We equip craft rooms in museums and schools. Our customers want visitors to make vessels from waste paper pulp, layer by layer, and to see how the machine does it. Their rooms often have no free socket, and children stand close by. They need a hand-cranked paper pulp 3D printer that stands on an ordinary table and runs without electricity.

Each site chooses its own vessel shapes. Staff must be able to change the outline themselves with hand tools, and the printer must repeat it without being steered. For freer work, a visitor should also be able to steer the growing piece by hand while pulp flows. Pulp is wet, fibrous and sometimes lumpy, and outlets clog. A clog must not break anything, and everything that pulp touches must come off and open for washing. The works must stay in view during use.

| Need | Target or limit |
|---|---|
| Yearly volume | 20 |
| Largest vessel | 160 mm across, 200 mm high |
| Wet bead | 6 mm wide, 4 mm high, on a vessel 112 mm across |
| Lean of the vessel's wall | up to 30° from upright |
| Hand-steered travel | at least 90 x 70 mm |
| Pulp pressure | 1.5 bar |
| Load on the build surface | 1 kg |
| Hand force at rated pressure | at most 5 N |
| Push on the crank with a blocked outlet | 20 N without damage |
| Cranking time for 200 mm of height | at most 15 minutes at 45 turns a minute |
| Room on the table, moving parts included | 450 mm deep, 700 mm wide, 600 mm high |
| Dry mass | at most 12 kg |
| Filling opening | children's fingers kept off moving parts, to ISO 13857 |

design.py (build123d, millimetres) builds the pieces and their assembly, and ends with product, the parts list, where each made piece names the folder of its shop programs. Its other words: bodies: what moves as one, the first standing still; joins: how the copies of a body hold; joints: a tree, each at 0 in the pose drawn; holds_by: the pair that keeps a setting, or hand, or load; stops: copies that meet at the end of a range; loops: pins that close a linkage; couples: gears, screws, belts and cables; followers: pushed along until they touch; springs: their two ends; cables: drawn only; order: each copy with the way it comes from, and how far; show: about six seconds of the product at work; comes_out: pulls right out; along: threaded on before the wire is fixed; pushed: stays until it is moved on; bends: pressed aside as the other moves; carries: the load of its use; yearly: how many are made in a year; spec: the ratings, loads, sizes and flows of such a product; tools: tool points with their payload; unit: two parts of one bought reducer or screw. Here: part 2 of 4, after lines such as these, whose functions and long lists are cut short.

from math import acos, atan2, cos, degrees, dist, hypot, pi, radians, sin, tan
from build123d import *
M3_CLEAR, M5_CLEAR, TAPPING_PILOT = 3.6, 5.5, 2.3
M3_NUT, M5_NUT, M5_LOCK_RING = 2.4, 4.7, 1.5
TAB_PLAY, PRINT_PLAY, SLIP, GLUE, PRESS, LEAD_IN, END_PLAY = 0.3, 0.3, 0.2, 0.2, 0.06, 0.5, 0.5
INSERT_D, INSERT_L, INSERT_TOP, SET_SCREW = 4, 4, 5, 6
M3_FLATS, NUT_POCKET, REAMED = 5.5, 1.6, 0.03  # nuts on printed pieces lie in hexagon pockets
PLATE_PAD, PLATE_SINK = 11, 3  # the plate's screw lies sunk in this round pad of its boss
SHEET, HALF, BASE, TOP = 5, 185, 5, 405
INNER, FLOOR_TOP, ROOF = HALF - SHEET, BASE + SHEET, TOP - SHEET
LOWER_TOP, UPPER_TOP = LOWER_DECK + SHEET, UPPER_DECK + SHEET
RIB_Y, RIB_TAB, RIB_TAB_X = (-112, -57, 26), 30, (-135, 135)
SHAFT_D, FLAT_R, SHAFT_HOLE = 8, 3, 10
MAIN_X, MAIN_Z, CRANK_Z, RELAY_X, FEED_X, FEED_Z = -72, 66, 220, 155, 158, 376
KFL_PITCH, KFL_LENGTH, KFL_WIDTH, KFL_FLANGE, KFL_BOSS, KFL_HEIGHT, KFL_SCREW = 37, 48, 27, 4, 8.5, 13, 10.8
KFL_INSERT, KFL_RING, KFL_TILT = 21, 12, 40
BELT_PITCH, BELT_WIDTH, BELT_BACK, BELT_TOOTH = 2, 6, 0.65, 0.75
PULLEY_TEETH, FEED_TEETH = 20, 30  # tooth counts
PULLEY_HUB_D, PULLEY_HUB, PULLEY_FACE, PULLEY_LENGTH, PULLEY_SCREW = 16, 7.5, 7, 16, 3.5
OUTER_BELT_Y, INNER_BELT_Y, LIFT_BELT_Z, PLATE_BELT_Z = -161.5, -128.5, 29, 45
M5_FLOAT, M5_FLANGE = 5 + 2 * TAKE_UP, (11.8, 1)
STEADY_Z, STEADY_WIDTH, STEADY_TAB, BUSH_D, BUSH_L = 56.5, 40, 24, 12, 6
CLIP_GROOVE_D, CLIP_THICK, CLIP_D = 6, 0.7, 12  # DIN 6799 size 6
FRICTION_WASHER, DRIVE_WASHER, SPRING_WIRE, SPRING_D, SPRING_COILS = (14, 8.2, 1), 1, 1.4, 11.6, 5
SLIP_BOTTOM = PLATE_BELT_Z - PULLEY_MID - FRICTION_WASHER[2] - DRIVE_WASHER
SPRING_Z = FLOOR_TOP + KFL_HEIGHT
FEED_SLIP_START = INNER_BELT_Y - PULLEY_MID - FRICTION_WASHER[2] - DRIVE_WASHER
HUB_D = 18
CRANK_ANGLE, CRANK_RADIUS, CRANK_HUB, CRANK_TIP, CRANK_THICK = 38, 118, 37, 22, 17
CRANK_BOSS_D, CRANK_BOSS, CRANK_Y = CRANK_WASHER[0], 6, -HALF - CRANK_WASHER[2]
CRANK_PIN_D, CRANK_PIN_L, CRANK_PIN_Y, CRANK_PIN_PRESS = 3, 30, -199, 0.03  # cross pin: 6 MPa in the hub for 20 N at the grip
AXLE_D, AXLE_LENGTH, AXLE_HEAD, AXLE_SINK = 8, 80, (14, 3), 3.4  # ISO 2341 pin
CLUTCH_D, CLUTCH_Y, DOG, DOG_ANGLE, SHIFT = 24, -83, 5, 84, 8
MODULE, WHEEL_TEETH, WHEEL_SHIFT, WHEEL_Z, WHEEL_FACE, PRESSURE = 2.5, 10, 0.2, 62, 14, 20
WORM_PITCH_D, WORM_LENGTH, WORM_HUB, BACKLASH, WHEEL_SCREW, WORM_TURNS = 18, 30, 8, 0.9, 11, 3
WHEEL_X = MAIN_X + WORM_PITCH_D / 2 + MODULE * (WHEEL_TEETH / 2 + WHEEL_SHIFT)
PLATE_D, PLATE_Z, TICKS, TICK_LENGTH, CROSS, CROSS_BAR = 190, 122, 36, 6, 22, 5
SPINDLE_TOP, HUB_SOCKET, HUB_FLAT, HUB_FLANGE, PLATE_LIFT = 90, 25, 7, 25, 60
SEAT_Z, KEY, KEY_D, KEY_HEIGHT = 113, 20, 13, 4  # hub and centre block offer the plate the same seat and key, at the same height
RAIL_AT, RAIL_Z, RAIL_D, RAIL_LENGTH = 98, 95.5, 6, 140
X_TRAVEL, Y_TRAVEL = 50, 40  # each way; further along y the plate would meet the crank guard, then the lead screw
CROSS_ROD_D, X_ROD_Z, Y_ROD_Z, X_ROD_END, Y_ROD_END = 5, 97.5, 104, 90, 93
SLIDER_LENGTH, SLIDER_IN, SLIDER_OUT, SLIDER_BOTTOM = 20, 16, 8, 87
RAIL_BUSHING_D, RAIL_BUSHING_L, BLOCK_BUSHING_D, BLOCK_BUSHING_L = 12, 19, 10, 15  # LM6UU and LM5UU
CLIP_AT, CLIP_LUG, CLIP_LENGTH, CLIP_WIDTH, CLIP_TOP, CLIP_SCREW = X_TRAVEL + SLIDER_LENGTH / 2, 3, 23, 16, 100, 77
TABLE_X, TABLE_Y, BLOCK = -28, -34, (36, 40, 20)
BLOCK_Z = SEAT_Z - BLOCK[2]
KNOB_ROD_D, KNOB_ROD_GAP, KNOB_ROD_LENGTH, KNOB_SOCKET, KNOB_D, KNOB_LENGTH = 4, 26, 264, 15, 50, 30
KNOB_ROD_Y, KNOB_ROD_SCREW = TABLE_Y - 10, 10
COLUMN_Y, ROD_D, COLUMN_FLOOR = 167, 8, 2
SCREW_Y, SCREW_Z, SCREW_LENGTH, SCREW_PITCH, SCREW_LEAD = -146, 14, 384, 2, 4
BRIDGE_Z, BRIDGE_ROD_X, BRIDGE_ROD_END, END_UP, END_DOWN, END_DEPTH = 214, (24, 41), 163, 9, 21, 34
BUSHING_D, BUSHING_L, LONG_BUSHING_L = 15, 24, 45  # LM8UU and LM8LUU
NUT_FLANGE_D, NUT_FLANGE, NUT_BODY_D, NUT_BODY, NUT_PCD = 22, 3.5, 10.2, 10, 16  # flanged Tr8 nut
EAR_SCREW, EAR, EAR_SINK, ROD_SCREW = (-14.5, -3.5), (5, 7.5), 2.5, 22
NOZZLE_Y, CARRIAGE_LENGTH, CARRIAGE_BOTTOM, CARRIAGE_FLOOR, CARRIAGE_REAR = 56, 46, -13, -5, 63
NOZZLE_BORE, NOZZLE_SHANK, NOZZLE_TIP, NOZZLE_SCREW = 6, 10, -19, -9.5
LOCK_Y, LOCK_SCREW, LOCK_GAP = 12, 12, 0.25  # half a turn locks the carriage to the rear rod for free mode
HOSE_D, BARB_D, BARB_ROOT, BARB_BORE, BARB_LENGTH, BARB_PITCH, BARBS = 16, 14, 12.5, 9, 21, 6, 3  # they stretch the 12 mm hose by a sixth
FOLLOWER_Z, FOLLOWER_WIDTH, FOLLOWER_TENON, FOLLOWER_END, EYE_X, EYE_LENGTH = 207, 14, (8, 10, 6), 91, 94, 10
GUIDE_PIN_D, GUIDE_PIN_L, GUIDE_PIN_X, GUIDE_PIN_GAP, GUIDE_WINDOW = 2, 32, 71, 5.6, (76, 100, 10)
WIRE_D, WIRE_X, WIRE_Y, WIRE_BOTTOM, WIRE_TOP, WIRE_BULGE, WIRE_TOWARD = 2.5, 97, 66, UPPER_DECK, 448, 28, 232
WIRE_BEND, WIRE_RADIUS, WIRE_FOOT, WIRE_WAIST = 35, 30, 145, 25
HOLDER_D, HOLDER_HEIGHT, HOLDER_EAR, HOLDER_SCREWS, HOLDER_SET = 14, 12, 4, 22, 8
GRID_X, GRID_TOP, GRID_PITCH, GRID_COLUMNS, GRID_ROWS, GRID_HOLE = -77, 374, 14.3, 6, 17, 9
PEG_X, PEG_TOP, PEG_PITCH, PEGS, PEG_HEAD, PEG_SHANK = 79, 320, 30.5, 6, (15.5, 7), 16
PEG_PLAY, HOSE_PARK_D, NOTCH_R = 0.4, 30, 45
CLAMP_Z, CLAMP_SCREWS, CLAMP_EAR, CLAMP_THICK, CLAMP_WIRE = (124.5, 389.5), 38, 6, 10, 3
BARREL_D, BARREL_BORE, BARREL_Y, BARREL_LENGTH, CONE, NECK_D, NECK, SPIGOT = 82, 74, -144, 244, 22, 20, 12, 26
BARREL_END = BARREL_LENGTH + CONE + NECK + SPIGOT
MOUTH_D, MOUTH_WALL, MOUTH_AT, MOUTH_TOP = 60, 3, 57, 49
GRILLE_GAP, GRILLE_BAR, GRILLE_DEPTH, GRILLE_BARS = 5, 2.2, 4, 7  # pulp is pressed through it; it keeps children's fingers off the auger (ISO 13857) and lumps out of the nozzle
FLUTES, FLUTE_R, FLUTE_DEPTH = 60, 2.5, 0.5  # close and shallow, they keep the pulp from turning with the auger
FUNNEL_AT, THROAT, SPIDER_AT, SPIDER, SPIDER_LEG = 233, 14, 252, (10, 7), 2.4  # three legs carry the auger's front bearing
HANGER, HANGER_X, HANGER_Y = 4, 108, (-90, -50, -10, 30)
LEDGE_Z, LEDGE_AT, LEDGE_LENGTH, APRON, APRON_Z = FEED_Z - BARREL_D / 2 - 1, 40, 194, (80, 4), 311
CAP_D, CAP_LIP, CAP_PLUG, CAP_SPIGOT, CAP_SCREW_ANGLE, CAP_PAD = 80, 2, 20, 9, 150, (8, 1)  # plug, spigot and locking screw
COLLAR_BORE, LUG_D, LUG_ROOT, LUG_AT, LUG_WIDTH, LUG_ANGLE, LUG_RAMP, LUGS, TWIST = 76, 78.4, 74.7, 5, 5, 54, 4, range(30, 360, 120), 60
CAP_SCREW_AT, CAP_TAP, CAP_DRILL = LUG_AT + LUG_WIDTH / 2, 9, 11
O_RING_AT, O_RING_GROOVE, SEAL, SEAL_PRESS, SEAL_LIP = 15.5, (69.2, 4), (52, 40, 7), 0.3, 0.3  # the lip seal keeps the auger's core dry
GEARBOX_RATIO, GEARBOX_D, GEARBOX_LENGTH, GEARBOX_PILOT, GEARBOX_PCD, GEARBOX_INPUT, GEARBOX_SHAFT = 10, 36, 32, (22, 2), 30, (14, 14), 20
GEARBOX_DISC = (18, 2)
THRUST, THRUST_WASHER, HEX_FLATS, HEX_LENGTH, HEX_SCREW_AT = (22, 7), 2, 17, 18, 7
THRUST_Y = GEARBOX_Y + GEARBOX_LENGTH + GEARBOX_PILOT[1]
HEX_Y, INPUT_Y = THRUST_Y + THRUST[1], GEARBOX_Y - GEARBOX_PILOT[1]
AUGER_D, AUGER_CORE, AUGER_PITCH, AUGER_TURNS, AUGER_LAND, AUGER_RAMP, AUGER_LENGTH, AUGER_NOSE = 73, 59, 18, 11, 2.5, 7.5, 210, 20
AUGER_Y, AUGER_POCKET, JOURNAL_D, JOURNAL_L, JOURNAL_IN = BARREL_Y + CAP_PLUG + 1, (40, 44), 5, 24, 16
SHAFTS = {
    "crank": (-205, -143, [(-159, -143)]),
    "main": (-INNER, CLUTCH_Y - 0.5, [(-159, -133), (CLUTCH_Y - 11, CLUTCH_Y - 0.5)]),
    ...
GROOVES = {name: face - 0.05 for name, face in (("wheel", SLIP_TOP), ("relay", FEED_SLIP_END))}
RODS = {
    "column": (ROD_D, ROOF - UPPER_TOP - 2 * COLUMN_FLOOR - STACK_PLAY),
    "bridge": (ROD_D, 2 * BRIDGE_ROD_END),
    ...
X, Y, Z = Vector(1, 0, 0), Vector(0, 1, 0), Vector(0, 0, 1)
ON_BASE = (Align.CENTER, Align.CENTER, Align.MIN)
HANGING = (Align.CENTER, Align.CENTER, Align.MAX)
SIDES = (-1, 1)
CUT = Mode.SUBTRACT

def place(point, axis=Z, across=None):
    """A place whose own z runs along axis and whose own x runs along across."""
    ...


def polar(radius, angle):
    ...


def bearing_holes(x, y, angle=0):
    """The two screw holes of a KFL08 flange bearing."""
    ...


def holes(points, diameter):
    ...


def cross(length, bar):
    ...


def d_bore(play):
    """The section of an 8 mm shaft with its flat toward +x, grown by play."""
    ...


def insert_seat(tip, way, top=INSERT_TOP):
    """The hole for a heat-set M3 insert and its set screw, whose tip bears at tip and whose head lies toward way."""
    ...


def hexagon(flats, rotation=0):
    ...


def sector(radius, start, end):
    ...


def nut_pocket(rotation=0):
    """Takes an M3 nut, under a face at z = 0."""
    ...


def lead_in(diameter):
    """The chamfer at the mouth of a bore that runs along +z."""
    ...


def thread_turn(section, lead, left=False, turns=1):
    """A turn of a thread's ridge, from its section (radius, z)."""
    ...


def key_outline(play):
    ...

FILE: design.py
def plate_key():
    """The cross that enters the plate's boss, with the hole for the insert of the plate's screw."""
    with BuildPart(mode=Mode.PRIVATE) as key:
        extrude(key_outline(0), amount=KEY_HEIGHT)
        chamfer(key.faces().sort_by(Axis.Z)[-1].edges(), LEAD_IN)
        with Locations((0, 0, KEY_HEIGHT)):
            Cylinder(INSERT_D / 2, INSERT_L + 1, align=HANGING, mode=CUT)
    return key.part


def make_plate_boss():
    """Bonded into the plate. A screw through its middle holds it on hub or centre block: 10 N at the plate's rim pull on it with 66 N."""
    height = PLATE_Z - SEAT_Z
    with BuildPart() as boss:
        Cylinder(HUB_FLANGE / 2, height, align=ON_BASE)
        with BuildSketch(Plane.XY.offset(height)):
            add(cross(CROSS, CROSS_BAR))
            Circle(PLATE_PAD / 2)
        extrude(amount=SHEET)
        chamfer(boss.faces().sort_by(Axis.Z)[-1].edges(), LEAD_IN)
        extrude(key_outline(PRINT_PLAY), amount=KEY_HEIGHT + SLIP, mode=CUT)
        with Locations((0, 0, height + SHEET)):
            CounterBoreHole(M3_CLEAR / 2, 3.3, PLATE_SINK)
    return boss.part


def make_plate_hub():
    """Slips on the spindle for rotary mode, and is lifted off for free mode. The reamed bore centres it, and the flat above that drives it."""
    height = SEAT_Z - SPINDLE_TOP + HUB_SOCKET
    flare, bore, guide = (HUB_FLANGE - HUB_D) / 2, (SHAFT_D + REAMED) / 2, HUB_SOCKET - HUB_FLAT
    with BuildPart() as hub:
        with BuildSketch(Plane.XZ):
            Polygon((bore + LEAD_IN, 0), (HUB_D / 2 - LEAD_IN, 0), (HUB_D / 2, LEAD_IN), (HUB_D / 2, height - 2 - flare), (HUB_FLANGE / 2, height - 2), (HUB_FLANGE / 2, height),
                    (0, height), (0, guide + bore), (bore, guide), (bore, LEAD_IN), align=None)
        revolve(axis=Axis.Z)
        add(Pos(0, 0, height) * plate_key())
        with BuildSketch(Plane.XY.offset(guide)):
            add(d_bore(SLIP), rotation=90)
        extrude(amount=HUB_FLAT, mode=CUT)
    return hub.part


def make_rail_clip():
    """The rail runs along +x into the clip; z = 0 is the deck, and the lug hangs in the deck's slot."""
    height, rail = CLIP_TOP - LOWER_TOP, RAIL_Z - LOWER_TOP
    with BuildPart() as clip:
        with BuildSketch() as plan:
            Rectangle(CLIP_LENGTH, CLIP_WIDTH, align=(Align.MIN, Align.CENTER))
            chamfer(plan.vertices().group_by(Axis.X)[-1], 4)
        extrude(amount=height)
        chamfer(clip.faces().sort_by(Axis.Z)[-1].edges().filter_by(Axis.X), 1.5)
        Box(CLIP_LUG, CLIP_WIDTH, SHEET, align=(Align.MIN, Align.CENTER, Align.MAX))
        with Locations(place((0, 0, rail), X)):
            Cylinder((RAIL_D + SLIP) / 2, RAIL_LENGTH / 2 - CLIP_AT + END_PLAY / 2, align=ON_BASE, mode=CUT)
            add(lead_in(RAIL_D + SLIP), mode=CUT)
        with Locations((CLIP_SCREW - CLIP_AT, 0, height)):
            CounterBoreHole(M3_CLEAR / 2, 3.3, 2)
    return clip.part


def slider(rod_z, top, socket_end):
    """The rail runs along y through the origin; the cross rod comes in from -x."""
    with BuildPart() as block:
        with Locations((-SLIDER_IN, 0, SLIDER_BOTTOM - RAIL_Z)):
            Box(SLIDER_IN + SLIDER_OUT, SLIDER_LENGTH, top - SLIDER_BOTTOM, align=(Align.MIN, Align.CENTER, Align.MIN))
        chamfer(block.edges().filter_by(Axis.Y), 1)
        with Locations(place((0, -SLIDER_LENGTH / 2, 0), Y)):
            Cylinder((RAIL_BUSHING_D + GLUE) / 2, RAIL_BUSHING_L, align=ON_BASE, mode=CUT)
            Cylinder(RAIL_BUSHING_D / 2 - 1.5, SLIDER_LENGTH, align=ON_BASE, mode=CUT)  # the bushing stops on this shoulder
            add(lead_in(RAIL_BUSHING_D + GLUE), mode=CUT)
        with Locations(place((-SLIDER_IN, 0, rod_z - RAIL_Z), X, Z)):
            Cylinder((CROSS_ROD_D + GLUE) / 2, socket_end - RAIL_AT + SLIDER_IN + END_PLAY, align=ON_BASE, mode=CUT)
            add(lead_in(CROSS_ROD_D + GLUE), mode=CUT)
            if top < rod_z + CROSS_ROD_D:  # open on top, where the upper deck leaves no room for a wall
                Box(SLIDER_LENGTH, 4, socket_end - RAIL_AT + SLIDER_IN + END_PLAY, align=(Align.MIN, Align.CENTER, Align.MIN), mode=CUT)
    return block.part


def make_end_slider():
    with BuildPart() as block:
        add(slider(X_ROD_Z, RAIL_Z + SLIDER_OUT, X_ROD_END))
        with Locations((0, 0, SLIDER_BOTTOM - RAIL_Z)):  # this keel runs in the deck's slot and stops on the clips' lugs
            Box(RAIL_BUSHING_D, 2 * (CLIP_AT - Y_TRAVEL), 1.8, align=ON_BASE)
    return block.part


def make_side_slider():
    return slider(Y_ROD_Z, Y_ROD_Z + 2.5, Y_ROD_END)


def make_centre_block():
    """In free mode the plate's boss sits on this key, and the plate lies as high as it does on the hub."""
    with BuildPart() as block:
        Box(*BLOCK, align=ON_BASE)
        chamfer(block.edges().filter_by(Axis.Z), 1)
        add(Pos(0, 0, BLOCK[2]) * plate_key())
        with Locations(place((0, 0, X_ROD_Z - BLOCK_Z), X)):
            Cylinder((CROSS_ROD_D + PRINT_PLAY) / 2, BLOCK[0], mode=CUT)
        with Locations(place((0, 0, Y_ROD_Z - BLOCK_Z), Y)):
            Cylinder(CROSS_ROD_D / 2 + LEAD_IN, BLOCK[1], mode=CUT)
        with Locations(*[place((0, s * BLOCK[1] / 2, Y_ROD_Z - BLOCK_Z), -s * Y) for s in SIDES]):
            Cylinder((BLOCK_BUSHING_D + GLUE) / 2, BLOCK_BUSHING_L, align=ON_BASE, mode=CUT)
            add(lead_in(BLOCK_BUSHING_D + GLUE), mode=CUT)
        for s in SIDES:  # the x rod is free to yaw, or the knob's long lever would jam the block on it
            with BuildSketch(Plane((s * 3, 0, X_ROD_Z - BLOCK_Z), Y, X * s)):
                SlotCenterToCenter(2, CROSS_ROD_D + PRINT_PLAY)
            extrude(amount=BLOCK[0] / 2, mode=CUT)
        with Locations(*[place((s * KNOB_ROD_GAP / 2, KNOB_ROD_Y - TABLE_Y, Y_ROD_Z - BLOCK_Z), Y) for s in SIDES]):
            Cylinder((KNOB_ROD_D + SLIP) / 2, BLOCK[1], align=ON_BASE, mode=CUT)
        for s in SIDES:
            add(insert_seat((s * KNOB_ROD_GAP / 2, KNOB_ROD_SCREW, Y_ROD_Z - BLOCK_Z + KNOB_ROD_D / 2), Z), mode=CUT)
    return block.part


def make_table_knob():
    with BuildPart() as knob:
        with BuildSketch(Plane.XZ) as section:
            Polygon((0, 0), (19, 0), (KNOB_D / 2, KNOB_LENGTH * 0.6), (KNOB_D / 2 - 3, KNOB_LENGTH), (0, KNOB_LENGTH), align=None)
            fillet(section.vertices().filter_by_position(Axis.Y, 1, KNOB_LENGTH).filter_by_position(Axis.X, 1, KNOB_D), 7)
        revolve(axis=Axis.Z)
        with Locations(*[(s * KNOB_ROD_GAP / 2, 0, 0) for s in SIDES]):
            Cylinder((KNOB_ROD_D + GLUE) / 2, KNOB_SOCKET, align=ON_BASE, mode=CUT)
            add(lead_in(KNOB_ROD_D + GLUE), mode=CUT)
    return knob.part


# ---------------------------------------------------------------- bridge and nozzle carriage

NUT_SCREWS = [polar(NUT_PCD / 2, a) for a in (45, 225)]


def bridge_end():
    """The column is the z axis, z = 0 is the height of the bridge rods, and these run toward +y."""
    outer, rear = BUSHING_D / 2 + 3, BRIDGE_ROD_X[1] + 7
    with BuildPart() as end:
        with BuildSketch(Plane.XY.offset(-END_DOWN)) as plan:
            Polygon((-outer, -outer), (rear, -outer), (rear, END_DEPTH), (-12.5, END_DEPTH), (-12.5, 12), (-outer, 8), align=None)
            corners = plan.vertices()
            fillet([v for v in corners if v.X < 0 and (v.Y < 0 or v.Y > 30)], 10)
            fillet(plan.vertices().group_by(Axis.X)[-1], 3)
        extrude(amount=END_DOWN + END_UP)
        with BuildSketch(Plane.XZ):
            Polygon((9, -END_DOWN), (rear, -END_DOWN), (rear, -END_UP), (20, -END_UP), align=None)
        extrude(amount=END_DEPTH, both=True, mode=CUT)
        with BuildSketch(Plane.XZ.offset(EAR[0])):  # clamp ear
            Polygon((-8, END_UP), (-11, END_UP), (-19, 0), (-19, -8), (-11, -END_DOWN), (-8, -END_DOWN), align=None)
        extrude(amount=-sum(EAR))
        with Locations((0, 0, END_UP)):
            Cylinder(BUSHING_D / 2, BUSHING_L, align=HANGING, mode=CUT)
        add(place((0, 0, END_UP), -Z) * lead_in(BUSHING_D), mode=CUT)
        with Locations((0, 0, END_UP - BUSHING_L)):  # the bushing stops on this shoulder
            Cone(ROD_D / 2 + 1.5, BUSHING_D / 2, 2.5, align=HANGING, mode=CUT)
        Cylinder(ROD_D / 2 + 1.5, 2 * END_DOWN, mode=CUT)
        Box(20, 1.2, 2 * END_DOWN, align=(Align.MAX, Align.CENTER, Align.CENTER), mode=CUT)
        with Locations(place((EAR_SCREW[0], 0, EAR_SCREW[1]), Y)):
            Cylinder(TAPPING_PILOT / 2, EAR[1], align=ON_BASE, mode=CUT)
        with Locations(place((EAR_SCREW[0], -EAR[0], EAR_SCREW[1]), -Y)):
            CounterBoreHole(1.6, 3, EAR_SINK, EAR[0])
        with BuildSketch(Plane.XZ.offset(-END_DEPTH)):  # rod sockets, with a peak so that they print without support
            with Locations(*[(x, 0) for x in BRIDGE_ROD_X]):
                Circle((ROD_D + SLIP) / 2)
                Polygon((-2.7, -2.7), (0, -5.4), (2.7, -2.7), align=None)
        extrude(amount=END_DEPTH - COLUMN_Y + BRIDGE_ROD_END + 2 * END_PLAY, mode=CUT)
        with Locations(*[place((x, END_DEPTH, 0), -Y) for x in BRIDGE_ROD_X]):
            add(lead_in(ROD_D + SLIP), mode=CUT)
        for x in BRIDGE_ROD_X:
            add(insert_seat((x, ROD_SCREW, -ROD_D / 2), -Z), mode=CUT)
    return end.part


def make_drive_end():
    y = COLUMN_Y + SCREW_Y
    with BuildPart() as end:
        add(bridge_end())
        with Locations((0, y, END_UP)):
            Hole((NUT_BODY_D + 2 * SLIP) / 2)
            with Locations(*NUT_SCREWS):
                Hole(TAPPING_PILOT / 2, 9)
        with BuildSketch(Plane.XY.offset(-END_DOWN)):  # open under the nut
            with Locations((-8, y)):
                SlotCenterToCenter(16, 16)
        extrude(amount=END_DOWN - 6, mode=CUT)
    return end.part


def make_idle_end():
    with BuildPart() as end:
        add(mirror(bridge_end(), about=Plane.XZ, mode=Mode.PRIVATE))
    return end.part


def make_carriage():
    """The nozzle is the z axis, and z = 0 is the height of the bridge rods."""
    with BuildPart() as carriage:
        with BuildSketch(Plane.XZ):
            with BuildLine():
                Polyline((CARRIAGE_REAR, 2), (CARRIAGE_REAR, CARRIAGE_BOTTOM), (-11, CARRIAGE_BOTTOM), (-14, CARRIAGE_BOTTOM + 3), (-14, CARRIAGE_FLOOR), (4, 10),
                         (14, 10), (14, 17), (15, 18), (49, 18), (50, 17), (50, 10))
                RadiusArc((50, 10), (CARRIAGE_REAR, 2), 16)
            make_face()
        extrude(amount=CARRIAGE_LENGTH / 2, both=True)
        with BuildSketch(Plane.XY.offset(CARRIAGE_FLOOR)):  # pocket for the hose
            with Locations((-8, 0)):
                RectangleRounded(40, CARRIAGE_LENGTH - 8, 8)
        extrude(amount=30, mode=CUT)
        Cylinder((NOZZLE_SHANK + SLIP) / 2, 40, mode=CUT)
        add(insert_seat((-NOZZLE_SHANK / 2, 0, NOZZLE_SCREW), -X), mode=CUT)
        with Locations((0, 0, CARRIAGE_FLOOR)):
            Cone(NOZZLE_SHANK / 2, HOSE_D / 2, 3, align=HANGING, mode=CUT)
        for x, length in zip(BRIDGE_ROD_X, (LONG_BUSHING_L, BUSHING_L)):  # the short bushing leaves the rear rod bare for the lock screw
            with Locations(place((x, -CARRIAGE_LENGTH / 2, 0), Y)):
                Cylinder((BUSHING_D + 2 * GLUE) / 2, length, align=ON_BASE, mode=CUT)
                Cylinder(BUSHING_D / 2 - 1, CARRIAGE_LENGTH, align=ON_BASE, mode=CUT)  # the bushing stops on this shoulder
                add(Solid.make_cone(BUSHING_D / 2 + GLUE + 0.3, BUSHING_D / 2, 0.5), mode=CUT)
        add(insert_seat((BRIDGE_ROD_X[1], LOCK_Y, ROD_D / 2), Z, LOCK_SCREW), mode=CUT)
        with Locations((CARRIAGE_REAR, WIRE_Y - NOZZLE_Y, FOLLOWER_Z - BRIDGE_Z)):
            Box(*[size + GLUE for size in FOLLOWER_TENON], align=(Align.MAX, Align.CENTER, Align.CENTER), mode=CUT)
    return carriage.part


def barbs(start):
    """The outline (radius, z) of a spigot for 12 mm hose, from its root to its tip."""
    crest, root = BARB_D / 2, BARB_ROOT / 2
    steps = [start + BARB_LENGTH - k * BARB_PITCH for k in range(BARBS, 0, -1)]
    return [(root, start), *[point for z in steps for point in ((root, z), (crest, z + crest - root))], (root - LEAD_IN, start + BARB_LENGTH)]


def make_nozzle():
    seat, collar = CARRIAGE_FLOOR, CARRIAGE_FLOOR + 2
    with BuildPart() as nozzle:
        with BuildSketch(Plane.XZ):
            Polygon((NOZZLE_BORE / 2, NOZZLE_TIP), (NOZZLE_SHANK / 2 - 0.5, NOZZLE_TIP), (NOZZLE_SHANK / 2, NOZZLE_TIP + 4), (NOZZLE_SHANK / 2, seat - 3), (HOSE_D / 2, seat),
                    (HOSE_D / 2, collar), *barbs(collar), (BARB_BORE / 2, collar + BARB_LENGTH), (BARB_BORE / 2, collar), (NOZZLE_BORE / 2, seat - 3), align=None)
        revolve(axis=Axis.Z)
    return nozzle.part


def guide_cuts():
    """The window for the wire and the holes of the two steel pins that it slides between."""
    start, end, width = GUIDE_WINDOW
    with BuildPart(mode=Mode.PRIVATE) as cuts:
        with Locations(((start + end) / 2, 0, 0)):
            Box(end - start, width, 20)
        with Locations(*[place((GUIDE_PIN_X, s * GUIDE_PIN_GAP / 2, 0), X) for s in SIDES]):
            Cylinder((GUIDE_PIN_D + GLUE) / 2, GUIDE_PIN_L, align=ON_BASE)
    return cuts.part


def make_follower():
    """x is measured from the nozzle."""
    with BuildPart() as follower:
        with BuildSketch(Plane.XZ):
            Polygon((CARRIAGE_REAR, -5), (FOLLOWER_END - 1, -5), (FOLLOWER_END, -4), (FOLLOWER_END, 2), (FOLLOWER_END - 1, 3), (81, 3), (81, 5), (CARRIAGE_REAR, 5), align=None)
        extrude(amount=FOLLOWER_WIDTH / 2, both=True)
        with Locations((CARRIAGE_REAR, 0, 0)):
            Box(*FOLLOWER_TENON, align=(Align.MAX, Align.CENTER, Align.CENTER))
        chamfer(follower.faces().sort_by(Axis.X)[0].edges(), LEAD_IN)
        add(guide_cuts(), mode=CUT)
    return follower.part


def make_follower_eye():
    with BuildPart() as eye:
        with Locations((EYE_X, 0, 0)):
            Box(EYE_LENGTH + 1, FOLLOWER_WIDTH, 6, align=(Align.MIN, Align.CENTER, Align.CENTER))
        chamfer(eye.edges().filter_by(Axis.Z).group_by(Axis.X)[-1], 1)
        add(guide_cuts(), mode=CUT)
    return eye.part


# ---------------------------------------------------------------- profile wire and its jig

WIRE_SLANT = (WIRE_BULGE - 2 * WIRE_RADIUS * (1 - cos(radians(WIRE_BEND)))) / sin(radians(WIRE_BEND))
WIRE_SWING = 2 * WIRE_RADIUS * sin(radians(WIRE_BEND)) + WIRE_SLANT * cos(radians(WIRE_BEND))
WIRE_HEAD = WIRE_TOP - WIRE_BOTTOM - WIRE_FOOT - WIRE_WAIST - 2 * WIRE_SWING


def make_profile_wire():
    """Bent to the outline of a vase with a waist; it bulges toward +x."""
    lead, rise = WIRE_RADIUS * tan(radians(WIRE_BEND / 2)), WIRE_BULGE / tan(radians(WIRE_BEND))
    low, high = WIRE_FOOT + lead, WIRE_FOOT + WIRE_SWING + WIRE_WAIST + lead
    with BuildPart() as wire:
        with BuildLine(Plane.XZ):
            FilletPolyline((0, 0), (0, low), (WIRE_BULGE, low + rise), (WIRE_BULGE, high), (0, high + rise), (0, WIRE_TOP - WIRE_BOTTOM), radius=WIRE_RADIUS)
        with BuildSketch():
            Circle(WIRE_D / 2)
        sweep()
        chamfer([e for f in (0, -1) for e in wire.faces().sort_by(Axis.Z)[f].edges()], 0.3)
    return wire.part


def make_wire_holder():
    """Stands on the top frame; its set screw fixes the wire's height and the way that it bulges. Its slot opens toward the window"""
    with BuildPart() as holder:
        with BuildSketch():
            SlotCenterToCenter(HOLDER_SCREWS, 9)
            add(holes([(s * HOLDER_SCREWS / 2, 0) for s in SIDES], M3_CLEAR), mode=CUT)
        extrude(amount=HOLDER_EAR)
        Cylinder(HOLDER_D / 2, HOLDER_HEIGHT, align=ON_BASE)
        with BuildSketch():
            with Locations((0, -HOLDER_D / 2)):
                SlotCenterToCenter(HOLDER_D, WIRE_D + PRINT_PLAY, rotation=90)
        extrude(amount=HOLDER_HEIGHT, mode=CUT)
        add(insert_seat((WIRE_D / 2, 0, HOLDER_SET), X), mode=CUT)
    return holder.part


def wire_clamp(rise):
    """z = 0 lies on the wall; the wire passes along y."""
    with BuildPart() as clamp:
        with BuildSketch() as outline:
            Polygon((-CLAMP_SCREWS / 2, -5), (-8, -6), (8, -6), (CLAMP_SCREWS / 2, -5), (CLAMP_SCREWS / 2, 5), (8, 6), (-8, 6), (-CLAMP_SCREWS / 2, 5), align=None)
            add(holes([(s * CLAMP_SCREWS / 2, 0) for s in SIDES], 10))
            add(holes([(s * CLAMP_SCREWS / 2, 0) for s in SIDES], M3_CLEAR), mode=CUT)
        extrude(amount=CLAMP_EAR)
        with BuildSketch():
            Polygon((-11, -5), (11, -5), (11, rise - 4), (7, rise), (-7, rise), (-11, rise - 4), align=None)
        extrude(amount=CLAMP_THICK)
    return clamp.part


def make_lower_clamp():
    with BuildPart() as clamp:
        add(wire_clamp(11))
        with Locations(place((0, -1, CLAMP_WIRE), Y)):  # blind socket for the wire's end
            Cylinder(WIRE_D / 2 + 0.15, 20, align=ON_BASE, mode=CUT)
        with Locations((0, 5, CLAMP_THICK)):
            Hole(1.25)
    return clamp.part


def make_upper_clamp():
    with BuildPart() as clamp:
        add(wire_clamp(6))
        with Locations(place((0, 0, CLAMP_WIRE), Y)):
            Cylinder(WIRE_D / 2 + 0.15, 20, mode=CUT)
        with Locations((0, 0, CLAMP_THICK)):
            CounterBoreHole(1.6, INSERT_D / 2, INSERT_L)
    return clamp.part


def make_clamp_knob():
    """The head of an M3 hexagon bolt is bonded into its underside."""
    with BuildPart() as knob:
        Cylinder(10, 9, align=ON_BASE)
        chamfer(knob.edges().filter_by(GeomType.CIRCLE), 1)
        with Locations((0, 0, 9)):
            Box(20, 1.5, 1.5, align=HANGING, mode=CUT)
        with BuildSketch():
            RegularPolygon((5.5 + GLUE) / 2, 6, major_radius=False)
        extrude(amount=2, mode=CUT)
    return knob.part


def make_bending_peg():
    with BuildPart() as peg:
        with BuildSketch():
            RegularPolygon(PEG_HEAD[0] / 2, 6, major_radius=False)
        extrude(amount=PEG_HEAD[1])
        chamfer(peg.faces().sort_by(Axis.Z)[-1].edges(), 1)
        Cylinder((GRID_HOLE - PEG_PLAY) / 2, PEG_SHANK, align=HANGING)
        chamfer(peg.faces().sort_by(Axis.Z)[0].edges(), 0.8)
    return peg.part


# ---------------------------------------------------------------- feed

def make_barrel():
    """The axis runs along +x from the open end, and +y is toward the front of the box."""
    r, bore, end = BARREL_D / 2, BARREL_BORE / 2, BARREL_LENGTH
    neck, spigot, collar = end + CONE, BARREL_END - BARB_LENGTH, LUG_AT + LUG_WIDTH + PRINT_PLAY
    wall, slot, lug = FEED_X - HALF, LUG_D / 2 + SLIP, LUG_ANGLE / 2
    screw_way = Vector(0, *polar(1, CAP_SCREW_ANGLE))
    with BuildPart() as barrel:
        with BuildSketch():
            Polygon((0, 0), (BARREL_END, 0), *[(x, y) for y, x in barbs(spigot)[::-1]], (spigot, HOSE_D / 2), (neck + NECK, NECK_D / 2), (neck, NECK_D / 2),
                    (end + 6, r - 4), (end, r), (0, r), align=None)
        revolve(axis=Axis.X)
        with Locations((MOUTH_AT, 0, 0)):
            Cylinder(MOUTH_D / 2, MOUTH_TOP, align=ON_BASE)
        with BuildSketch(Plane.XY.offset(ROOF - FEED_Z)):  # hanger, screwed under the top frame
            with Locations((sum(HANGER_Y) / len(HANGER_Y) - BARREL_Y, 0)):
                RectangleRounded(HANGER_Y[-1] - HANGER_Y[0] + 20, 2 * (FEED_X - HANGER_X + 6), 4)
                Rectangle(end, BARREL_D * 2, align=(Align.CENTER, Align.MAX), mode=CUT)
            add(holes([(y - BARREL_Y, FEED_X - HANGER_X) for y in HANGER_Y], M3_CLEAR), mode=CUT)
        extrude(amount=-HANGER)
        with Locations(*[place((y - BARREL_Y, FEED_X - HANGER_X, ROOF - FEED_Z - HANGER), -Z) for y in HANGER_Y]):
            add(nut_pocket(90), mode=CUT)
        with BuildSketch(Plane.YZ.offset(LEDGE_AT)):  # ledge that stands on the rear wall
            Polygon((wall - PRINT_PLAY, LEDGE_Z - FEED_Z), (0, LEDGE_Z - FEED_Z), (0, 0), (wall - PRINT_PLAY, 0), align=None)
        extrude(amount=LEDGE_LENGTH)
        with BuildSketch(Plane.XZ.offset(PRINT_PLAY - wall)):  # the apron hooks over that wall and keeps it under the ledge
            with Locations((-BARREL_Y, APRON_Z - FEED_Z)):
                RectangleRounded(APRON[0], FEED_Z - APRON_Z, 10, align=(Align.CENTER, Align.MIN))
        extrude(amount=APRON[1])
        with Locations(place(X * CAP_SCREW_AT, screw_way, X)):
            Cylinder(CAP_PAD[0] / 2, r + CAP_PAD[1], align=ON_BASE)
            Cylinder(M3_CLEAR / 2, BARREL_D, align=ON_BASE, mode=CUT)
        with BuildSketch():
            Polygon((0, 0), (BARREL_END, 0), (BARREL_END, BARB_BORE / 2), (spigot - 1, BARB_BORE / 2), (neck, THROAT / 2), (FUNNEL_AT, bore), (collar + 2.7, bore),
                    (collar, COLLAR_BORE / 2), (LEAD_IN, COLLAR_BORE / 2), (0, COLLAR_BORE / 2 + LEAD_IN), align=None)
        revolve(axis=Axis.X, mode=CUT)
        for a in LUGS:  # bayonet: the auger's torque turns the lugs against the grooves' ends
            with BuildSketch(Plane.YZ):
                add(sector(slot, a + TWIST - lug - 1, a + TWIST + lug + 1))
            extrude(amount=collar, mode=CUT)
            with BuildSketch(Plane.YZ.offset(collar)):
                add(sector(slot, a - lug + 3, a + TWIST))
            extrude(amount=-LUG_WIDTH - PRINT_PLAY - SLIP, mode=CUT)
        with BuildSketch(Plane.YZ.offset(CAP_PLUG + 4)):
            with PolarLocations(bore + FLUTE_DEPTH - FLUTE_R, FLUTES):
                Circle(FLUTE_R)
        extrude(amount=FUNNEL_AT - CAP_PLUG - 6, mode=CUT)
        with Locations((MOUTH_AT, 0, 0)):
            Cylinder(MOUTH_D / 2 - MOUTH_WALL, MOUTH_TOP - GRILLE_DEPTH, align=ON_BASE, mode=CUT)
        with BuildSketch(Plane.XY.shift_origin((MOUTH_AT, 0, 0)).offset(MOUTH_TOP)):  # grille, flush with the rim
            Circle(MOUTH_D / 2 - MOUTH_WALL)
            with GridLocations(GRILLE_GAP + GRILLE_BAR, 0, GRILLE_BARS, 1):
                Rectangle(GRILLE_BAR, MOUTH_D, mode=CUT)
            with GridLocations(0, GRILLE_GAP + GRILLE_BAR, 1, GRILLE_BARS):
                Rectangle(MOUTH_D, GRILLE_BAR, mode=CUT)
        extrude(amount=-GRILLE_DEPTH, mode=CUT)
        for a in LUGS:  # the legs are sharp, so that fibre slides past
            with BuildSketch(Plane((SPIDER_AT, 0, 0), X, Vector(0, *polar(1, a)))):
                Polygon((0, 0), (SPIDER[1] / 2, -SPIDER_LEG / 2), (SPIDER[1], 0), (SPIDER[1] / 2, SPIDER_LEG / 2), align=None)
            extrude(amount=bore - 15)
        with Locations(place((SPIDER_AT, 0, 0), X)):
            Cylinder(SPIDER[0] / 2, SPIDER[1], align=ON_BASE)
            Cylinder((JOURNAL_D + PRINT_PLAY) / 2, SPIDER[1], align=ON_BASE, mode=CUT)
            add(lead_in(JOURNAL_D + PRINT_PLAY), mode=CUT)
    return barrel.part


GEARBOX_HOLES = [polar(GEARBOX_PCD / 2, a) for a in range(45, 360, 90)]

def make_feed_cap():
    """The plug runs along +z from the barrel's end. The auger's thrust comes back to it through thrust bearing and gearbox case, and its lugs pass it to the barrel."""
    collar, plug, groove, spigot = (COLLAR_BORE - PRINT_PLAY) / 2, (BARREL_BORE - PRINT_PLAY) / 2, O_RING_GROOVE[0] / 2, SEAL[1] / 2
    a, b, step, top = O_RING_AT - O_RING_GROOVE[1] / 2, O_RING_AT + O_RING_GROOVE[1] / 2, LUG_AT + LUG_WIDTH, CAP_PLUG + CAP_SPIGOT
    seat, pilot = (BUSH_D - PRESS) / 2, GEARBOX_PILOT[0] / 2
    with BuildPart() as cap:
        with BuildSketch(Plane.XZ):
            Polygon((SHAFT_HOLE / 2, -CAP_LIP), (SHAFT_HOLE / 2, 0), (seat, 0), (seat, BUSH_L - LEAD_IN), (seat + LEAD_IN, BUSH_L), (pilot, BUSH_L), (pilot, top - LEAD_IN),
                    (pilot + LEAD_IN, top), (spigot - LEAD_IN, top), (spigot, top - 2 * LEAD_IN), (spigot, CAP_PLUG), (plug - 1, CAP_PLUG), (plug, CAP_PLUG - 1),
                    (plug, b), (groove, b), (groove, a), (plug, a), (plug, step), (LUG_D / 2, step), (LUG_D / 2, LUG_AT), (collar, LUG_AT), (collar, 0),
                    (CAP_D / 2, 0), (CAP_D / 2, LEAD_IN - CAP_LIP), (CAP_D / 2 - LEAD_IN, -CAP_LIP), align=None)
        revolve(axis=Axis.Z)
        with BuildSketch(Plane.XY.offset(LUG_AT)):  # gaps between the lugs
            for lug in LUGS:
                SlotArc(Edge.make_circle(LUG_ROOT / 2 + LUG_RAMP, start_angle=lug + LUG_ANGLE / 2, end_angle=lug + LUGS.step - LUG_ANGLE / 2), 2 * LUG_RAMP)
        extrude(amount=LUG_WIDTH, mode=CUT)
        with Locations(place((*polar(LUG_D / 2, CAP_SCREW_ANGLE), CAP_SCREW_AT), Vector(*polar(1, CAP_SCREW_ANGLE)), Z), *[(x, y, top) for x, y in GEARBOX_HOLES]):  # tapped M3
            Cylinder(1.5, CAP_TAP, align=HANGING, mode=CUT)
            Cylinder(1.25, CAP_DRILL, align=HANGING, mode=CUT)
            add(Pos(0, 0, -CAP_DRILL - 0.75) * Solid.make_cone(0, 1.25, 0.75), mode=CUT)
    return cap.part


def make_auger():
    """One even, left-handed channel of 84 mm2, no wider than the hose, so that the pulp is nowhere squeezed dry; it sweeps 17.6 ml a turn.
    It is sanded and sealed with clear epoxy paint, so that the pulp slides on it while the barrel's flutes hold the pulp back. It pulls off its hexagon hub for washing."""
    core, tip = AUGER_CORE / 2, AUGER_D / 2
    seat, pocket, socket = (SEAL[0] - SEAL_PRESS) / 2, AUGER_POCKET[0] / 2, HEX_Y + HEX_LENGTH - AUGER_Y
    turn = thread_turn([(core - 0.5, -AUGER_LAND - AUGER_RAMP), (tip, -AUGER_LAND), (tip, 0), (core - 0.5, 0)], AUGER_PITCH, left=True)
    with BuildPart() as auger:
        Cylinder(core, AUGER_LENGTH, rotation=(0, 0, 45), align=ON_BASE)
        for k in range(1, AUGER_TURNS + 1):
            add(Pos(0, 0, AUGER_LENGTH - 1 - k * AUGER_PITCH) * turn)
        with Locations((0, 0, AUGER_LENGTH)):
            Cone(core, SPIDER[0] / 2, AUGER_NOSE, align=ON_BASE)
        with BuildSketch(Plane.XZ):  # seat of the seal and room for the gearbox; the steps slope, so that they print without support
            Polygon((0, 0), (seat + LEAD_IN, 0), (seat, LEAD_IN), (seat, SEAL[2]), (pocket, SEAL[2] + seat - pocket), (pocket, AUGER_POCKET[1]), (0, AUGER_POCKET[1] + pocket), align=None)
        revolve(axis=Axis.Z, mode=CUT)
        extrude(hexagon(HEX_FLATS + PRINT_PLAY, 30), amount=socket, mode=CUT)
        with Locations((0, 0, AUGER_LENGTH + AUGER_NOSE)):
            Cylinder((JOURNAL_D + GLUE) / 2, JOURNAL_IN, align=HANGING, mode=CUT)
    return auger.part


# ---------------------------------------------------------------- steel shafts and rods

def rod(diameter, length, edge=LEAD_IN):
    with BuildPart() as bar:
        Cylinder(diameter / 2, length, align=ON_BASE)
        chamfer(bar.edges().filter_by(GeomType.CIRCLE), edge)
    return bar.part


def shaft(name):
    """Along +z from its first end, with the flats toward +x."""
    first, last, flats = SHAFTS[name]
    with BuildPart() as bar:
        add(rod(SHAFT_D, last - first))
        for a, b in flats:
            with Locations((FLAT_R, 0, a - first)):
                Box(SHAFT_D, SHAFT_D, b - a, align=(Align.MIN, Align.CENTER, Align.MIN), mode=CUT)
        if name in GROOVES:
            with Locations((0, 0, GROOVES[name] - first)):
                add(tube(2 * SHAFT_D, CLIP_GROOVE_D, CLIP_THICK + 0.05), mode=CUT)
    return bar.part


def make_crank_shaft():
    with BuildPart() as bar:
        add(shaft("crank"))
        with Locations(place((0, 0, CRANK_PIN_Y - SHAFTS["crank"][0]), X)):
            Cylinder((CRANK_PIN_D - CRANK_PIN_PRESS) / 2, 2 * SHAFT_D, mode=CUT)
    return bar.part


def make_main_shaft():
    return shaft("main")


def make_relay_shaft():
    return shaft("relay")


def make_worm_shaft():
    return shaft("worm")


def make_feed_shaft():
    return shaft("feed")


def make_wheel_shaft():
    return shaft("wheel")


def make_plate_spindle():
    return shaft("spindle")


def make_column_rod():
    return rod(*RODS["column"])


def make_bridge_rod():
    return rod(*RODS["bridge"])


def make_table_rail():
    return rod(*RODS["rail"])


def make_x_rod():
    return rod(*RODS["x"])


def make_y_rod():
    return rod(*RODS["y"])


def make_knob_rod():
    return rod(*RODS["knob"])


# ---------------------------------------------------------------- bought parts

def tube(outer, bore, length, edge=0):
    with BuildPart(mode=Mode.PRIVATE) as part:
        Cylinder(outer / 2, length, align=ON_BASE)
        if edge:
            chamfer(part.edges().filter_by(GeomType.CIRCLE), edge)
        Cylinder(bore / 2, length, align=ON_BASE, mode=CUT)
    return part.part


def make_bearing_housing():
    """KFL08, standing on z = 0."""
    end_r = (KFL_LENGTH - KFL_PITCH) / 2
    lean = degrees(acos((KFL_WIDTH / 2 - end_r) / (KFL_PITCH / 2)))
    (x0, y0), (x1, y1) = polar(KFL_WIDTH / 2, lean), polar(end_r, lean)
    x1 += KFL_PITCH / 2
    with BuildPart() as housing:
        with BuildSketch():
            with BuildLine():
                for s in SIDES:
                    Line((s * x0, -s * y0), (s * x1, -s * y1))
                    ThreePointArc((s * x1, -s * y1), (s * KFL_LENGTH / 2, 0), (s * x1, s * y1))
                    Line((s * x1, s * y1), (s * x0, s * y0))
                    ThreePointArc((s * x0, s * y0), (0, s * KFL_WIDTH / 2), (-s * x0, s * y0))
            make_face()
            add(holes(bearing_holes(0, 0), 5.2), mode=CUT)
        extrude(amount=KFL_FLANGE)
        Cylinder(KFL_WIDTH / 2 - 1, KFL_BOSS, align=ON_BASE)
        Cylinder(KFL_INSERT / 2, KFL_BOSS, align=ON_BASE, mode=CUT)
        with BuildSketch():  # two curved pockets in the back
            for a in (0, 180):
                add(sector(KFL_WIDTH / 2, a - 30, a + 30))
            Circle(KFL_INSERT / 2 + 1, mode=CUT)
        extrude(amount=KFL_FLANGE / 2, mode=CUT)
    return housing.part


def make_bearing_insert():
    """The part of the KFL08 that turns, with its set screw hole along +x."""
    with BuildPart() as ring:
        with Locations((0, 0, 1)):
            Cylinder(KFL_INSERT / 2 - 0.05, KFL_BOSS - 1.5, align=ON_BASE)
            Cylinder(KFL_RING / 2, KFL_HEIGHT - 1, align=ON_BASE)
        Cylinder(SHAFT_D / 2, KFL_HEIGHT, align=ON_BASE, mode=CUT)
        with Locations(place((0, 0, KFL_SCREW), X)):
            Cylinder(1.5, KFL_RING, align=ON_BASE, mode=CUT)
    return ring.part


def tip_radius(teeth):
    """GT2: the tips lie 0.254 under the pitch line."""
    return teeth * BELT_PITCH / (2 * pi) - 0.254


def pulley(teeth, flange):
    """The hub stands on z = 0, with its set screw hole along +x."""
    with BuildPart() as wheel:
        Cylinder(PULLEY_HUB_D / 2, PULLEY_HUB, align=ON_BASE)
        with BuildSketch(Plane.XY.offset(PULLEY_HUB)):
            Circle(tip_radius(teeth))
            with PolarLocations(tip_radius(teeth) - 0.2, teeth):
                Circle(0.55, mode=CUT)
        extrude(amount=PULLEY_FACE)
        for z, thick in ((PULLEY_HUB - 1, 1), (PULLEY_HUB + PULLEY_FACE, PULLEY_LENGTH - PULLEY_HUB - PULLEY_FACE)):
            with Locations((0, 0, z)):
                Cylinder(flange / 2, thick, align=ON_BASE)
        Cylinder((SHAFT_D + 0.04) / 2, PULLEY_LENGTH, align=ON_BASE, mode=CUT)
        with Locations(place((0, 0, PULLEY_SCREW), X)):
            Cylinder(1.5, PULLEY_HUB_D, align=ON_BASE, mode=CUT)
    return wheel.part


def make_pulley():
    return pulley(PULLEY_TEETH, PULLEY_HUB_D)


def make_feed_pulley():
    return pulley(FEED_TEETH, 23)


def belt(centres, far_teeth=PULLEY_TEETH):
    """A closed GT2 belt from the origin along +x."""
    near, far = tip_radius(PULLEY_TEETH), tip_radius(far_teeth)
    slope = atan2(far - near, centres)

    def strand(s, out):
        r = near + (far - near) * s / centres + out
        return s - r * sin(slope), r * cos(slope)

    count = int((centres - 10) / BELT_PITCH)
    starts = [(centres - count * BELT_PITCH) / 2 + k * BELT_PITCH for k in range(count)]
    toothed = [strand(0, 0), *[strand(s + ds, out) for s in starts for ds, out in ((0.4, 0), (0.7, -BELT_TOOTH), (1.3, -BELT_TOOTH), (1.6, 0))], strand(centres, 0)]
    back = [strand(s, BELT_BACK) for s in (0, centres)]

    def loop(line, out):
        other = [(x, -y) for x, y in line]
        wraps = [Edge.make_three_point_arc(line[k], (x, 0), other[k]) for k, x in ((0, -near - out), (-1, centres + far + out))]
        return Wire([*[edge for side in (line, other) for edge in Wire.make_polygon(side, close=False).edges()], *wraps])

    with BuildPart() as band:
        extrude(Face(loop(back, BELT_BACK), [loop(toothed, 0)]), amount=BELT_WIDTH, dir=Z, clean=False)
    return band.part


FEED_CENTRES = dist((RELAY_X, MAIN_Z), (FEED_X, FEED_Z))


def make_crank_belt():
    return belt(CRANK_Z - MAIN_Z)


def make_relay_belt():
    return belt(RELAY_X - MAIN_X)


def make_feed_belt():
    return belt(FEED_CENTRES, FEED_TEETH)


def make_plate_belt():
    return belt(-WHEEL_X)


def make_lift_belt():
    return belt(-SCREW_Y)


def make_lead_screw():
    """Tr8x4 (P2): two starts, right hand."""
    crest, root, land = SHAFT_D / 2, (SHAFT_D - SCREW_PITCH) / 2, 33
    with BuildSketch() as section:
        with BuildLine():
            for a in (0, 180):
                RadiusArc(polar(crest, a - land), polar(crest, a + land), -crest)
                Line(polar(crest, a + land), polar(root, a + 90 - land))
                RadiusArc(polar(root, a + 90 - land), polar(root, a + 90 + land), -root)
                Line(polar(root, a + 90 + land), polar(crest, a + 180 - land))
        make_face()
    turn = Solid.extrude_linear_with_rotation(section.face(), (0, 0, 0), (0, 0, SCREW_LEAD), 360)
    flanks = [face for face in turn.faces() if face.bounding_box().size.Z > 1]
    skin = [Pos(0, 0, z) * face for z in range(0, SCREW_LENGTH, SCREW_LEAD) for face in flanks]
    with BuildPart() as screw:
        add(Solid(Shell([*skin, section.face(), Pos(0, 0, SCREW_LENGTH) * section.face()])), clean=False)
    return screw.part


def make_lead_nut():
    """z = 0 is the underside of the flange."""
    with BuildPart() as nut:
        Cylinder(NUT_FLANGE_D / 2, NUT_FLANGE, align=ON_BASE)
        with Locations((0, 0, -NUT_BODY)):
            Cylinder(NUT_BODY_D / 2, NUT_BODY + NUT_FLANGE + 1.5, align=ON_BASE)
        Cylinder(SHAFT_D / 2 + 0.05, 3 * NUT_BODY, mode=CUT)
        with PolarLocations(NUT_PCD / 2, 4, 45):
            Cylinder(1.75, 3 * NUT_FLANGE, mode=CUT)
    return nut.part


def make_gearbox_case():
    """z = 0 is the face that lies on the cap."""
    pilot, boss = GEARBOX_PILOT
    with BuildPart() as case:
        Cylinder(GEARBOX_D / 2, GEARBOX_LENGTH, align=ON_BASE)
        with Locations((0, 0, -boss)):
            Cylinder(pilot / 2 - 0.02, GEARBOX_LENGTH + 2 * boss, align=ON_BASE)
            Cylinder(GEARBOX_INPUT[0] / 2 + 0.05, GEARBOX_INPUT[1], align=ON_BASE, mode=CUT)
            Cylinder(SHAFT_D / 2 + 0.05, GEARBOX_LENGTH + 2 * boss, align=ON_BASE, mode=CUT)
        with Locations((0, 0, GEARBOX_INPUT[1] - boss - 0.05)):
            Cylinder(GEARBOX_DISC[0] / 2 + 0.05, 2 * GEARBOX_DISC[1] + 0.15, align=ON_BASE, mode=CUT)
        with Locations(*GEARBOX_HOLES):
            Cylinder(1.7, GEARBOX_LENGTH, align=ON_BASE, mode=CUT)
    return case.part


def make_gearbox_input():
    with BuildPart() as socket:
        Cylinder(GEARBOX_INPUT[0] / 2, GEARBOX_INPUT[1], align=ON_BASE)
        with Locations((0, 0, GEARBOX_INPUT[1])):
            Cylinder(GEARBOX_DISC[0] / 2, GEARBOX_DISC[1], align=ON_BASE)
        extrude(d_bore(0.1), amount=GEARBOX_INPUT[1], mode=CUT)
        add(lead_in(SHAFT_D + 0.1), mode=CUT)
    return socket.part


def make_gearbox_output():
    """z = 0 is the case's front pilot."""
    inside = THRUST_Y - INPUT_Y - GEARBOX_INPUT[1] - GEARBOX_DISC[1] - 0.05
    with BuildPart() as output:
        with Locations((0, 0, -inside)):
            Cylinder(GEARBOX_DISC[0] / 2, GEARBOX_DISC[1], align=ON_BASE)
            add(rod(SHAFT_D, inside + GEARBOX_SHAFT))
        with Locations((FLAT_R, 0, THRUST[1])):
            Box(SHAFT_D, SHAFT_D, GEARBOX_SHAFT, align=(Align.MIN, Align.CENTER, Align.MIN), mode=CUT)
    return output.part


def make_hex_hub():
    """Its M4 set screw lies along +x."""
    with BuildPart() as hub:
        extrude(hexagon(HEX_FLATS, 30), amount=HEX_LENGTH)
        chamfer(hub.faces().sort_by(Axis.Z)[-1].edges(), LEAD_IN)
        Cylinder((SHAFT_D + 0.04) / 2, HEX_LENGTH, align=ON_BASE, mode=CUT)
        with Locations(place((0, 0, HEX_SCREW_AT), X)):
            Cylinder(2, HEX_FLATS, align=ON_BASE, mode=CUT)
    return hub.part


def make_o_ring():
    """68 x 3, drawn round; groove and barrel squeeze it by 20%."""
    with BuildPart() as ring:
        with BuildSketch(Plane.XZ):
            with Locations(((O_RING_GROOVE[0] + BARREL_BORE) / 4, 0)):
                Circle(1.5)
        revolve(axis=Axis.Z)
    return ring.part


def make_shaft_seal():
    """DIN 3760; its lip is drawn free, and presses on the cap's spigot."""
    outer, bore, width = SEAL[0] / 2, SEAL[1] / 2, SEAL[2]
    with BuildPart() as seal:
        with BuildSketch(Plane.XZ):
            Polygon((bore + LEAD_IN, 0), (outer, 0), (outer, width - LEAD_IN), (outer - LEAD_IN, width), (bore + LEAD_IN, width), (bore + LEAD_IN, 4),
                    (bore - SEAL_LIP, 2), (bore - SEAL_LIP, 1), align=None)
        revolve(axis=Axis.Z)
    return seal.part


def button_screw(d, length):
    """ISO 7380"""
    head_r, head, key = {3: (2.85, 1.65, 2), 5: (4.75, 2.75, 3)}[d]
    with BuildPart() as screw:
        with BuildSketch(Plane.XZ):
            with BuildLine():
                Polyline((key * 0.62, head), (0, head), (0, -length), (d * 0.38, -length), (d / 2, d * 0.12 - length), (d / 2, 0), (head_r, 0), (head_r, head * 0.15))
                RadiusArc((head_r, head * 0.15), (key * 0.62, head), -head_r)
            make_face()
        revolve(axis=Axis.Z)
        with BuildSketch(Plane.XY.offset(head)):
            RegularPolygon(key / 2, 6, major_radius=False)
        extrude(amount=-head * 0.65, mode=CUT)
    return screw.part


def make_flange_screw():
    """ISO 7380-2 M5x16"""
    with BuildPart() as screw:
        add(button_screw(5, 16))
        Cylinder(M5_FLANGE[0] / 2, M5_FLANGE[1] - 0.1, align=ON_BASE)
    return screw.part


def socket_screw(d, length):
    """ISO 4762"""
    head_d, key = {3: (5.5, 2.5), 5: (8.5, 4)}[d]
    with BuildPart() as screw:
        Cylinder(d / 2, length, align=HANGING)
        Cylinder(head_d / 2, d, align=ON_BASE)
        chamfer([e for f in (0, -1) for e in screw.faces().sort_by(Axis.Z)[f].edges()], d / 10)
        with BuildSketch(Plane.XY.offset(d)):
            add(hexagon(key))
        extrude(amount=-d * 0.55, mode=CUT)
    return screw.part


def set_screw(length, d=3):
    """ISO 4026"""
    with BuildPart() as screw:
        Cylinder(d / 2, length, align=HANGING)
        chamfer(screw.edges().filter_by(GeomType.CIRCLE).sort_by(Axis.Z)[0], 0.12 * d)
        extrude(hexagon(d / 2), amount=-0.4 * d, mode=CUT)
    return screw.part


def hex_nut(d, flats, height):
    """ISO 4032"""
    with BuildPart() as nut:
        with BuildSketch():
            RegularPolygon(flats / 2, 6, major_radius=False)
            Circle(d / 2, mode=CUT)
        extrude(amount=height)
    return nut.part


def make_tapping_screw():
    with BuildPart() as screw:
        with BuildSketch(Plane.XZ):
            Polygon((0, -9.5), (0.3, -9.5), (1.45, -7.2), (1.45, 0), (2.75, 0), (2.75, 1.4), (1.8, 2.4), (0, 2.4), align=None)
        revolve(axis=Axis.Z)
        with BuildSketch(Plane.XY.offset(2.4)):
            add(cross(3, 0.7))
        extrude(amount=-1.3, mode=CUT)
    return screw.part


def make_clamp_bolt():
    """ISO 4017 M3x10"""
    with BuildPart() as bolt:
        with BuildSketch():
            RegularPolygon(2.75, 6, major_radius=False)
        extrude(amount=2)
        Cylinder(1.5, 10, align=HANGING)
    return bolt.part


def make_lock_nut():
    """ISO 7040 M5"""
    with BuildPart() as nut:
        add(hex_nut(5, 8, M5_NUT))
        add(Pos(0, 0, M5_NUT) * tube(7.5, 5, M5_LOCK_RING))
    return nut.part


def make_grip_axle():
    """ISO 2341 A 8 x 80; z = 0 is under the head."""
    with BuildPart() as axle:
        Cylinder(AXLE_D / 2, AXLE_LENGTH, align=HANGING)
        chamfer(axle.edges().filter_by(GeomType.CIRCLE).sort_by(Axis.Z)[0], 1)
        Cylinder(AXLE_HEAD[0] / 2, AXLE_HEAD[1], align=ON_BASE)
    return axle.part


def make_e_clip():
    """DIN 6799 size 6, open toward +x."""
    with BuildPart() as clip:
        with BuildSketch():
            Circle(CLIP_D / 2)
            Circle(CLIP_GROOVE_D / 2, mode=CUT)
            Rectangle(CLIP_D, 5.3, align=(Align.MIN, Align.CENTER), mode=CUT)
        extrude(amount=CLIP_THICK)
    return clip.part


def make_slip_spring():
    """As fitted, with its ends ground."""
    radius, height = (SPRING_D - SPRING_WIRE) / 2, SLIP_BOTTOM - SPRING_Z
    with BuildPart() as spring:
        with BuildLine() as coil:
            Helix(height / SPRING_COILS, height, radius)
        with BuildSketch(Plane(origin=coil.line @ 0, z_dir=coil.line % 0)):
            Circle(SPRING_WIRE / 2)
        sweep(is_frenet=True)
        split(bisect_by=Plane.XY)
        split(bisect_by=Plane.XY.offset(height), keep=Keep.BOTTOM)
    return spring.part


def heat_insert(d, length):
    with BuildPart() as insert:
        Cylinder((d + 1) / 2, length, align=HANGING)
        Cylinder(d / 2, length, align=HANGING, mode=CUT)
    return insert.part


# ---------------------------------------------------------------- where the repeated pieces stand

ARM_WAY = Vector(-cos(radians(CRANK_ANGLE)), 0, -sin(radians(CRANK_ANGLE)))
TILTED = Vector(cos(radians(KFL_TILT)), 0, -sin(radians(KFL_TILT)))
CRANK_AT = Vector(MAIN_X, CRANK_Y, CRANK_Z)
GRIP_AT = CRANK_AT + ARM_WAY * CRANK_RADIUS - Y * (CRANK_BOSS + CRANK_THICK + PRINT_PLAY)
BARREL_AT = place((FEED_X, BARREL_Y, FEED_Z), Z, Y)
CAP_SCREW_WAY = Vector(-cos(radians(CAP_SCREW_ANGLE)), 0, sin(radians(CAP_SCREW_ANGLE)))
END_TOP = BRIDGE_Z + END_UP
END_SLIDERS = [place((s * RAIL_AT, TABLE_Y, RAIL_Z), Z, X * s) for s in SIDES]
SIDE_SLIDERS = [place((TABLE_X, s * RAIL_AT, RAIL_Z), Z, Y * s) for s in SIDES]
SLIP_CLUTCHES = [place((WHEEL_X, 0, SLIP_BOTTOM), Z, Y), place((RELAY_X, FEED_SLIP_START, MAIN_Z), Y, Z)]

# Flange bearings: body that turns in it, foot, axis, line of the screws, way of the set screw, radius that its tip bears on
BEARINGS = {
    "crank": ("crank", (MAIN_X, -INNER, CRANK_Z), Y, X, Z, 4),
    "main wall": ("main shaft", (MAIN_X, -INNER, MAIN_Z), Y, X, Z, 4),
    "main rib": ("main shaft", (MAIN_X, RIB_Y[0] + SHEET, MAIN_Z), Y, X, Z, 4),
    "relay wall": ("relay shaft", (RELAY_X, -INNER, MAIN_Z), Y, TILTED, Z, FLAT_R),
    "relay rib": ("relay shaft", (RELAY_X, RIB_Y[0] + SHEET, MAIN_Z), Y, TILTED, Z, 4),
    "worm near": ("worm shaft", (MAIN_X, RIB_Y[1] + SHEET, MAIN_Z), Y, X, Z, FLAT_R),
    "worm far": ("worm shaft", (MAIN_X, RIB_Y[2] + SHEET, MAIN_Z), Y, X, Z, 4),
    "feed": ("feed shaft", (FEED_X, -INNER, FEED_Z), Y, TILTED, Z, 4),
    "wheel": ("wheel shaft", (WHEEL_X, 0, FLOOR_TOP), Z, Y, -X, 4),
    "spindle": ("spindle", (0, 0, FLOOR_TOP), Z, Y, X, 4),
    "lift": ("lead screw", (0, SCREW_Y, LOWER_TOP), Z, Y, X, 4),
}
# 20-tooth pulleys: body, middle of the belt, way from hub to teeth, way of the set screw, radius that its tip bears on
# The wheel shaft's pulley and the relay shaft's inner one have no set screw: a spring squeezes each between two friction washers and two keyed washers
PULLEYS = {
    "crank": ("crank", (MAIN_X, OUTER_BELT_Y, CRANK_Z), -Y, -ARM_WAY, FLAT_R),
    "main in": ("main shaft", (MAIN_X, OUTER_BELT_Y, MAIN_Z), -Y, Z, FLAT_R),
    "main out": ("main shaft", (MAIN_X, INNER_BELT_Y, MAIN_Z), Y, Z, FLAT_R),
    "relay in": ("feed slip pulley", (RELAY_X, INNER_BELT_Y, MAIN_Z), Y, Z, None),
    "relay out": ("relay shaft", (RELAY_X, OUTER_BELT_Y, MAIN_Z), -Y, Z, FLAT_R),
    "wheel": ("slip pulley", (WHEEL_X, 0, PLATE_BELT_Z), Z, Y, None),
    "spindle in": ("spindle", (0, 0, PLATE_BELT_Z), -Z, Y, FLAT_R),
    "spindle out": ("spindle", (0, 0, LIFT_BELT_Z), -Z, Y, FLAT_R),
    "lift": ("lead screw", (0, SCREW_Y, LIFT_BELT_Z), Z, X, 4),
}
FEED_PULLEY = ("feed shaft", (FEED_X, OUTER_BELT_Y, FEED_Z), -Y, Z, FLAT_R)
PULLEY_SCREWS = {**{key: row for key, row in PULLEYS.items() if key not in ("wheel", "relay in")}, "feed": FEED_PULLEY}
# Printed hubs and sockets with an insert and a set screw: body, piece, point on the axis, way of the screw, radius that its tip bears on
HUBS = {
    "clutch": ("main shaft", "Clutch hub-1", Vector(MAIN_X, CLUTCH_Y - 7, MAIN_Z), Z, FLAT_R),
    "worm": ("worm shaft", "Worm-1", Vector(MAIN_X, -(WORM_LENGTH + WORM_HUB) / 2, MAIN_Z), Z, FLAT_R),
    "wheel": ("wheel shaft", "Worm wheel-1", Vector(WHEEL_X, 0, WHEEL_Z + WHEEL_SCREW), Y, FLAT_R),
    "nozzle": ("carriage", "Carriage-1", Vector(0, NOZZLE_Y, BRIDGE_Z + NOZZLE_SCREW), -X, NOZZLE_SHANK / 2),
    "wire": ("frame", "Wire holder-1", Vector(WIRE_X, WIRE_Y, TOP + HOLDER_SET), -Y, WIRE_D / 2),
    **{(end, x): ("bridge", end, Vector(x, s * (COLUMN_Y - ROD_SCREW), BRIDGE_Z), -Z, ROD_D / 2) for s, end in zip(SIDES, ("Drive end-1", "Idle end-1")) for x in BRIDGE_ROD_X},
    **{("knob", s): ("table", "Centre block-1", Vector(TABLE_X + s * KNOB_ROD_GAP / 2, TABLE_Y + KNOB_ROD_SCREW, Y_ROD_Z), Z, KNOB_ROD_D / 2) for s in SIDES},
}
LOCK_AT = Vector(BRIDGE_ROD_X[1], NOZZLE_Y + LOCK_Y, BRIDGE_Z + ROD_D / 2 + LOCK_SCREW)
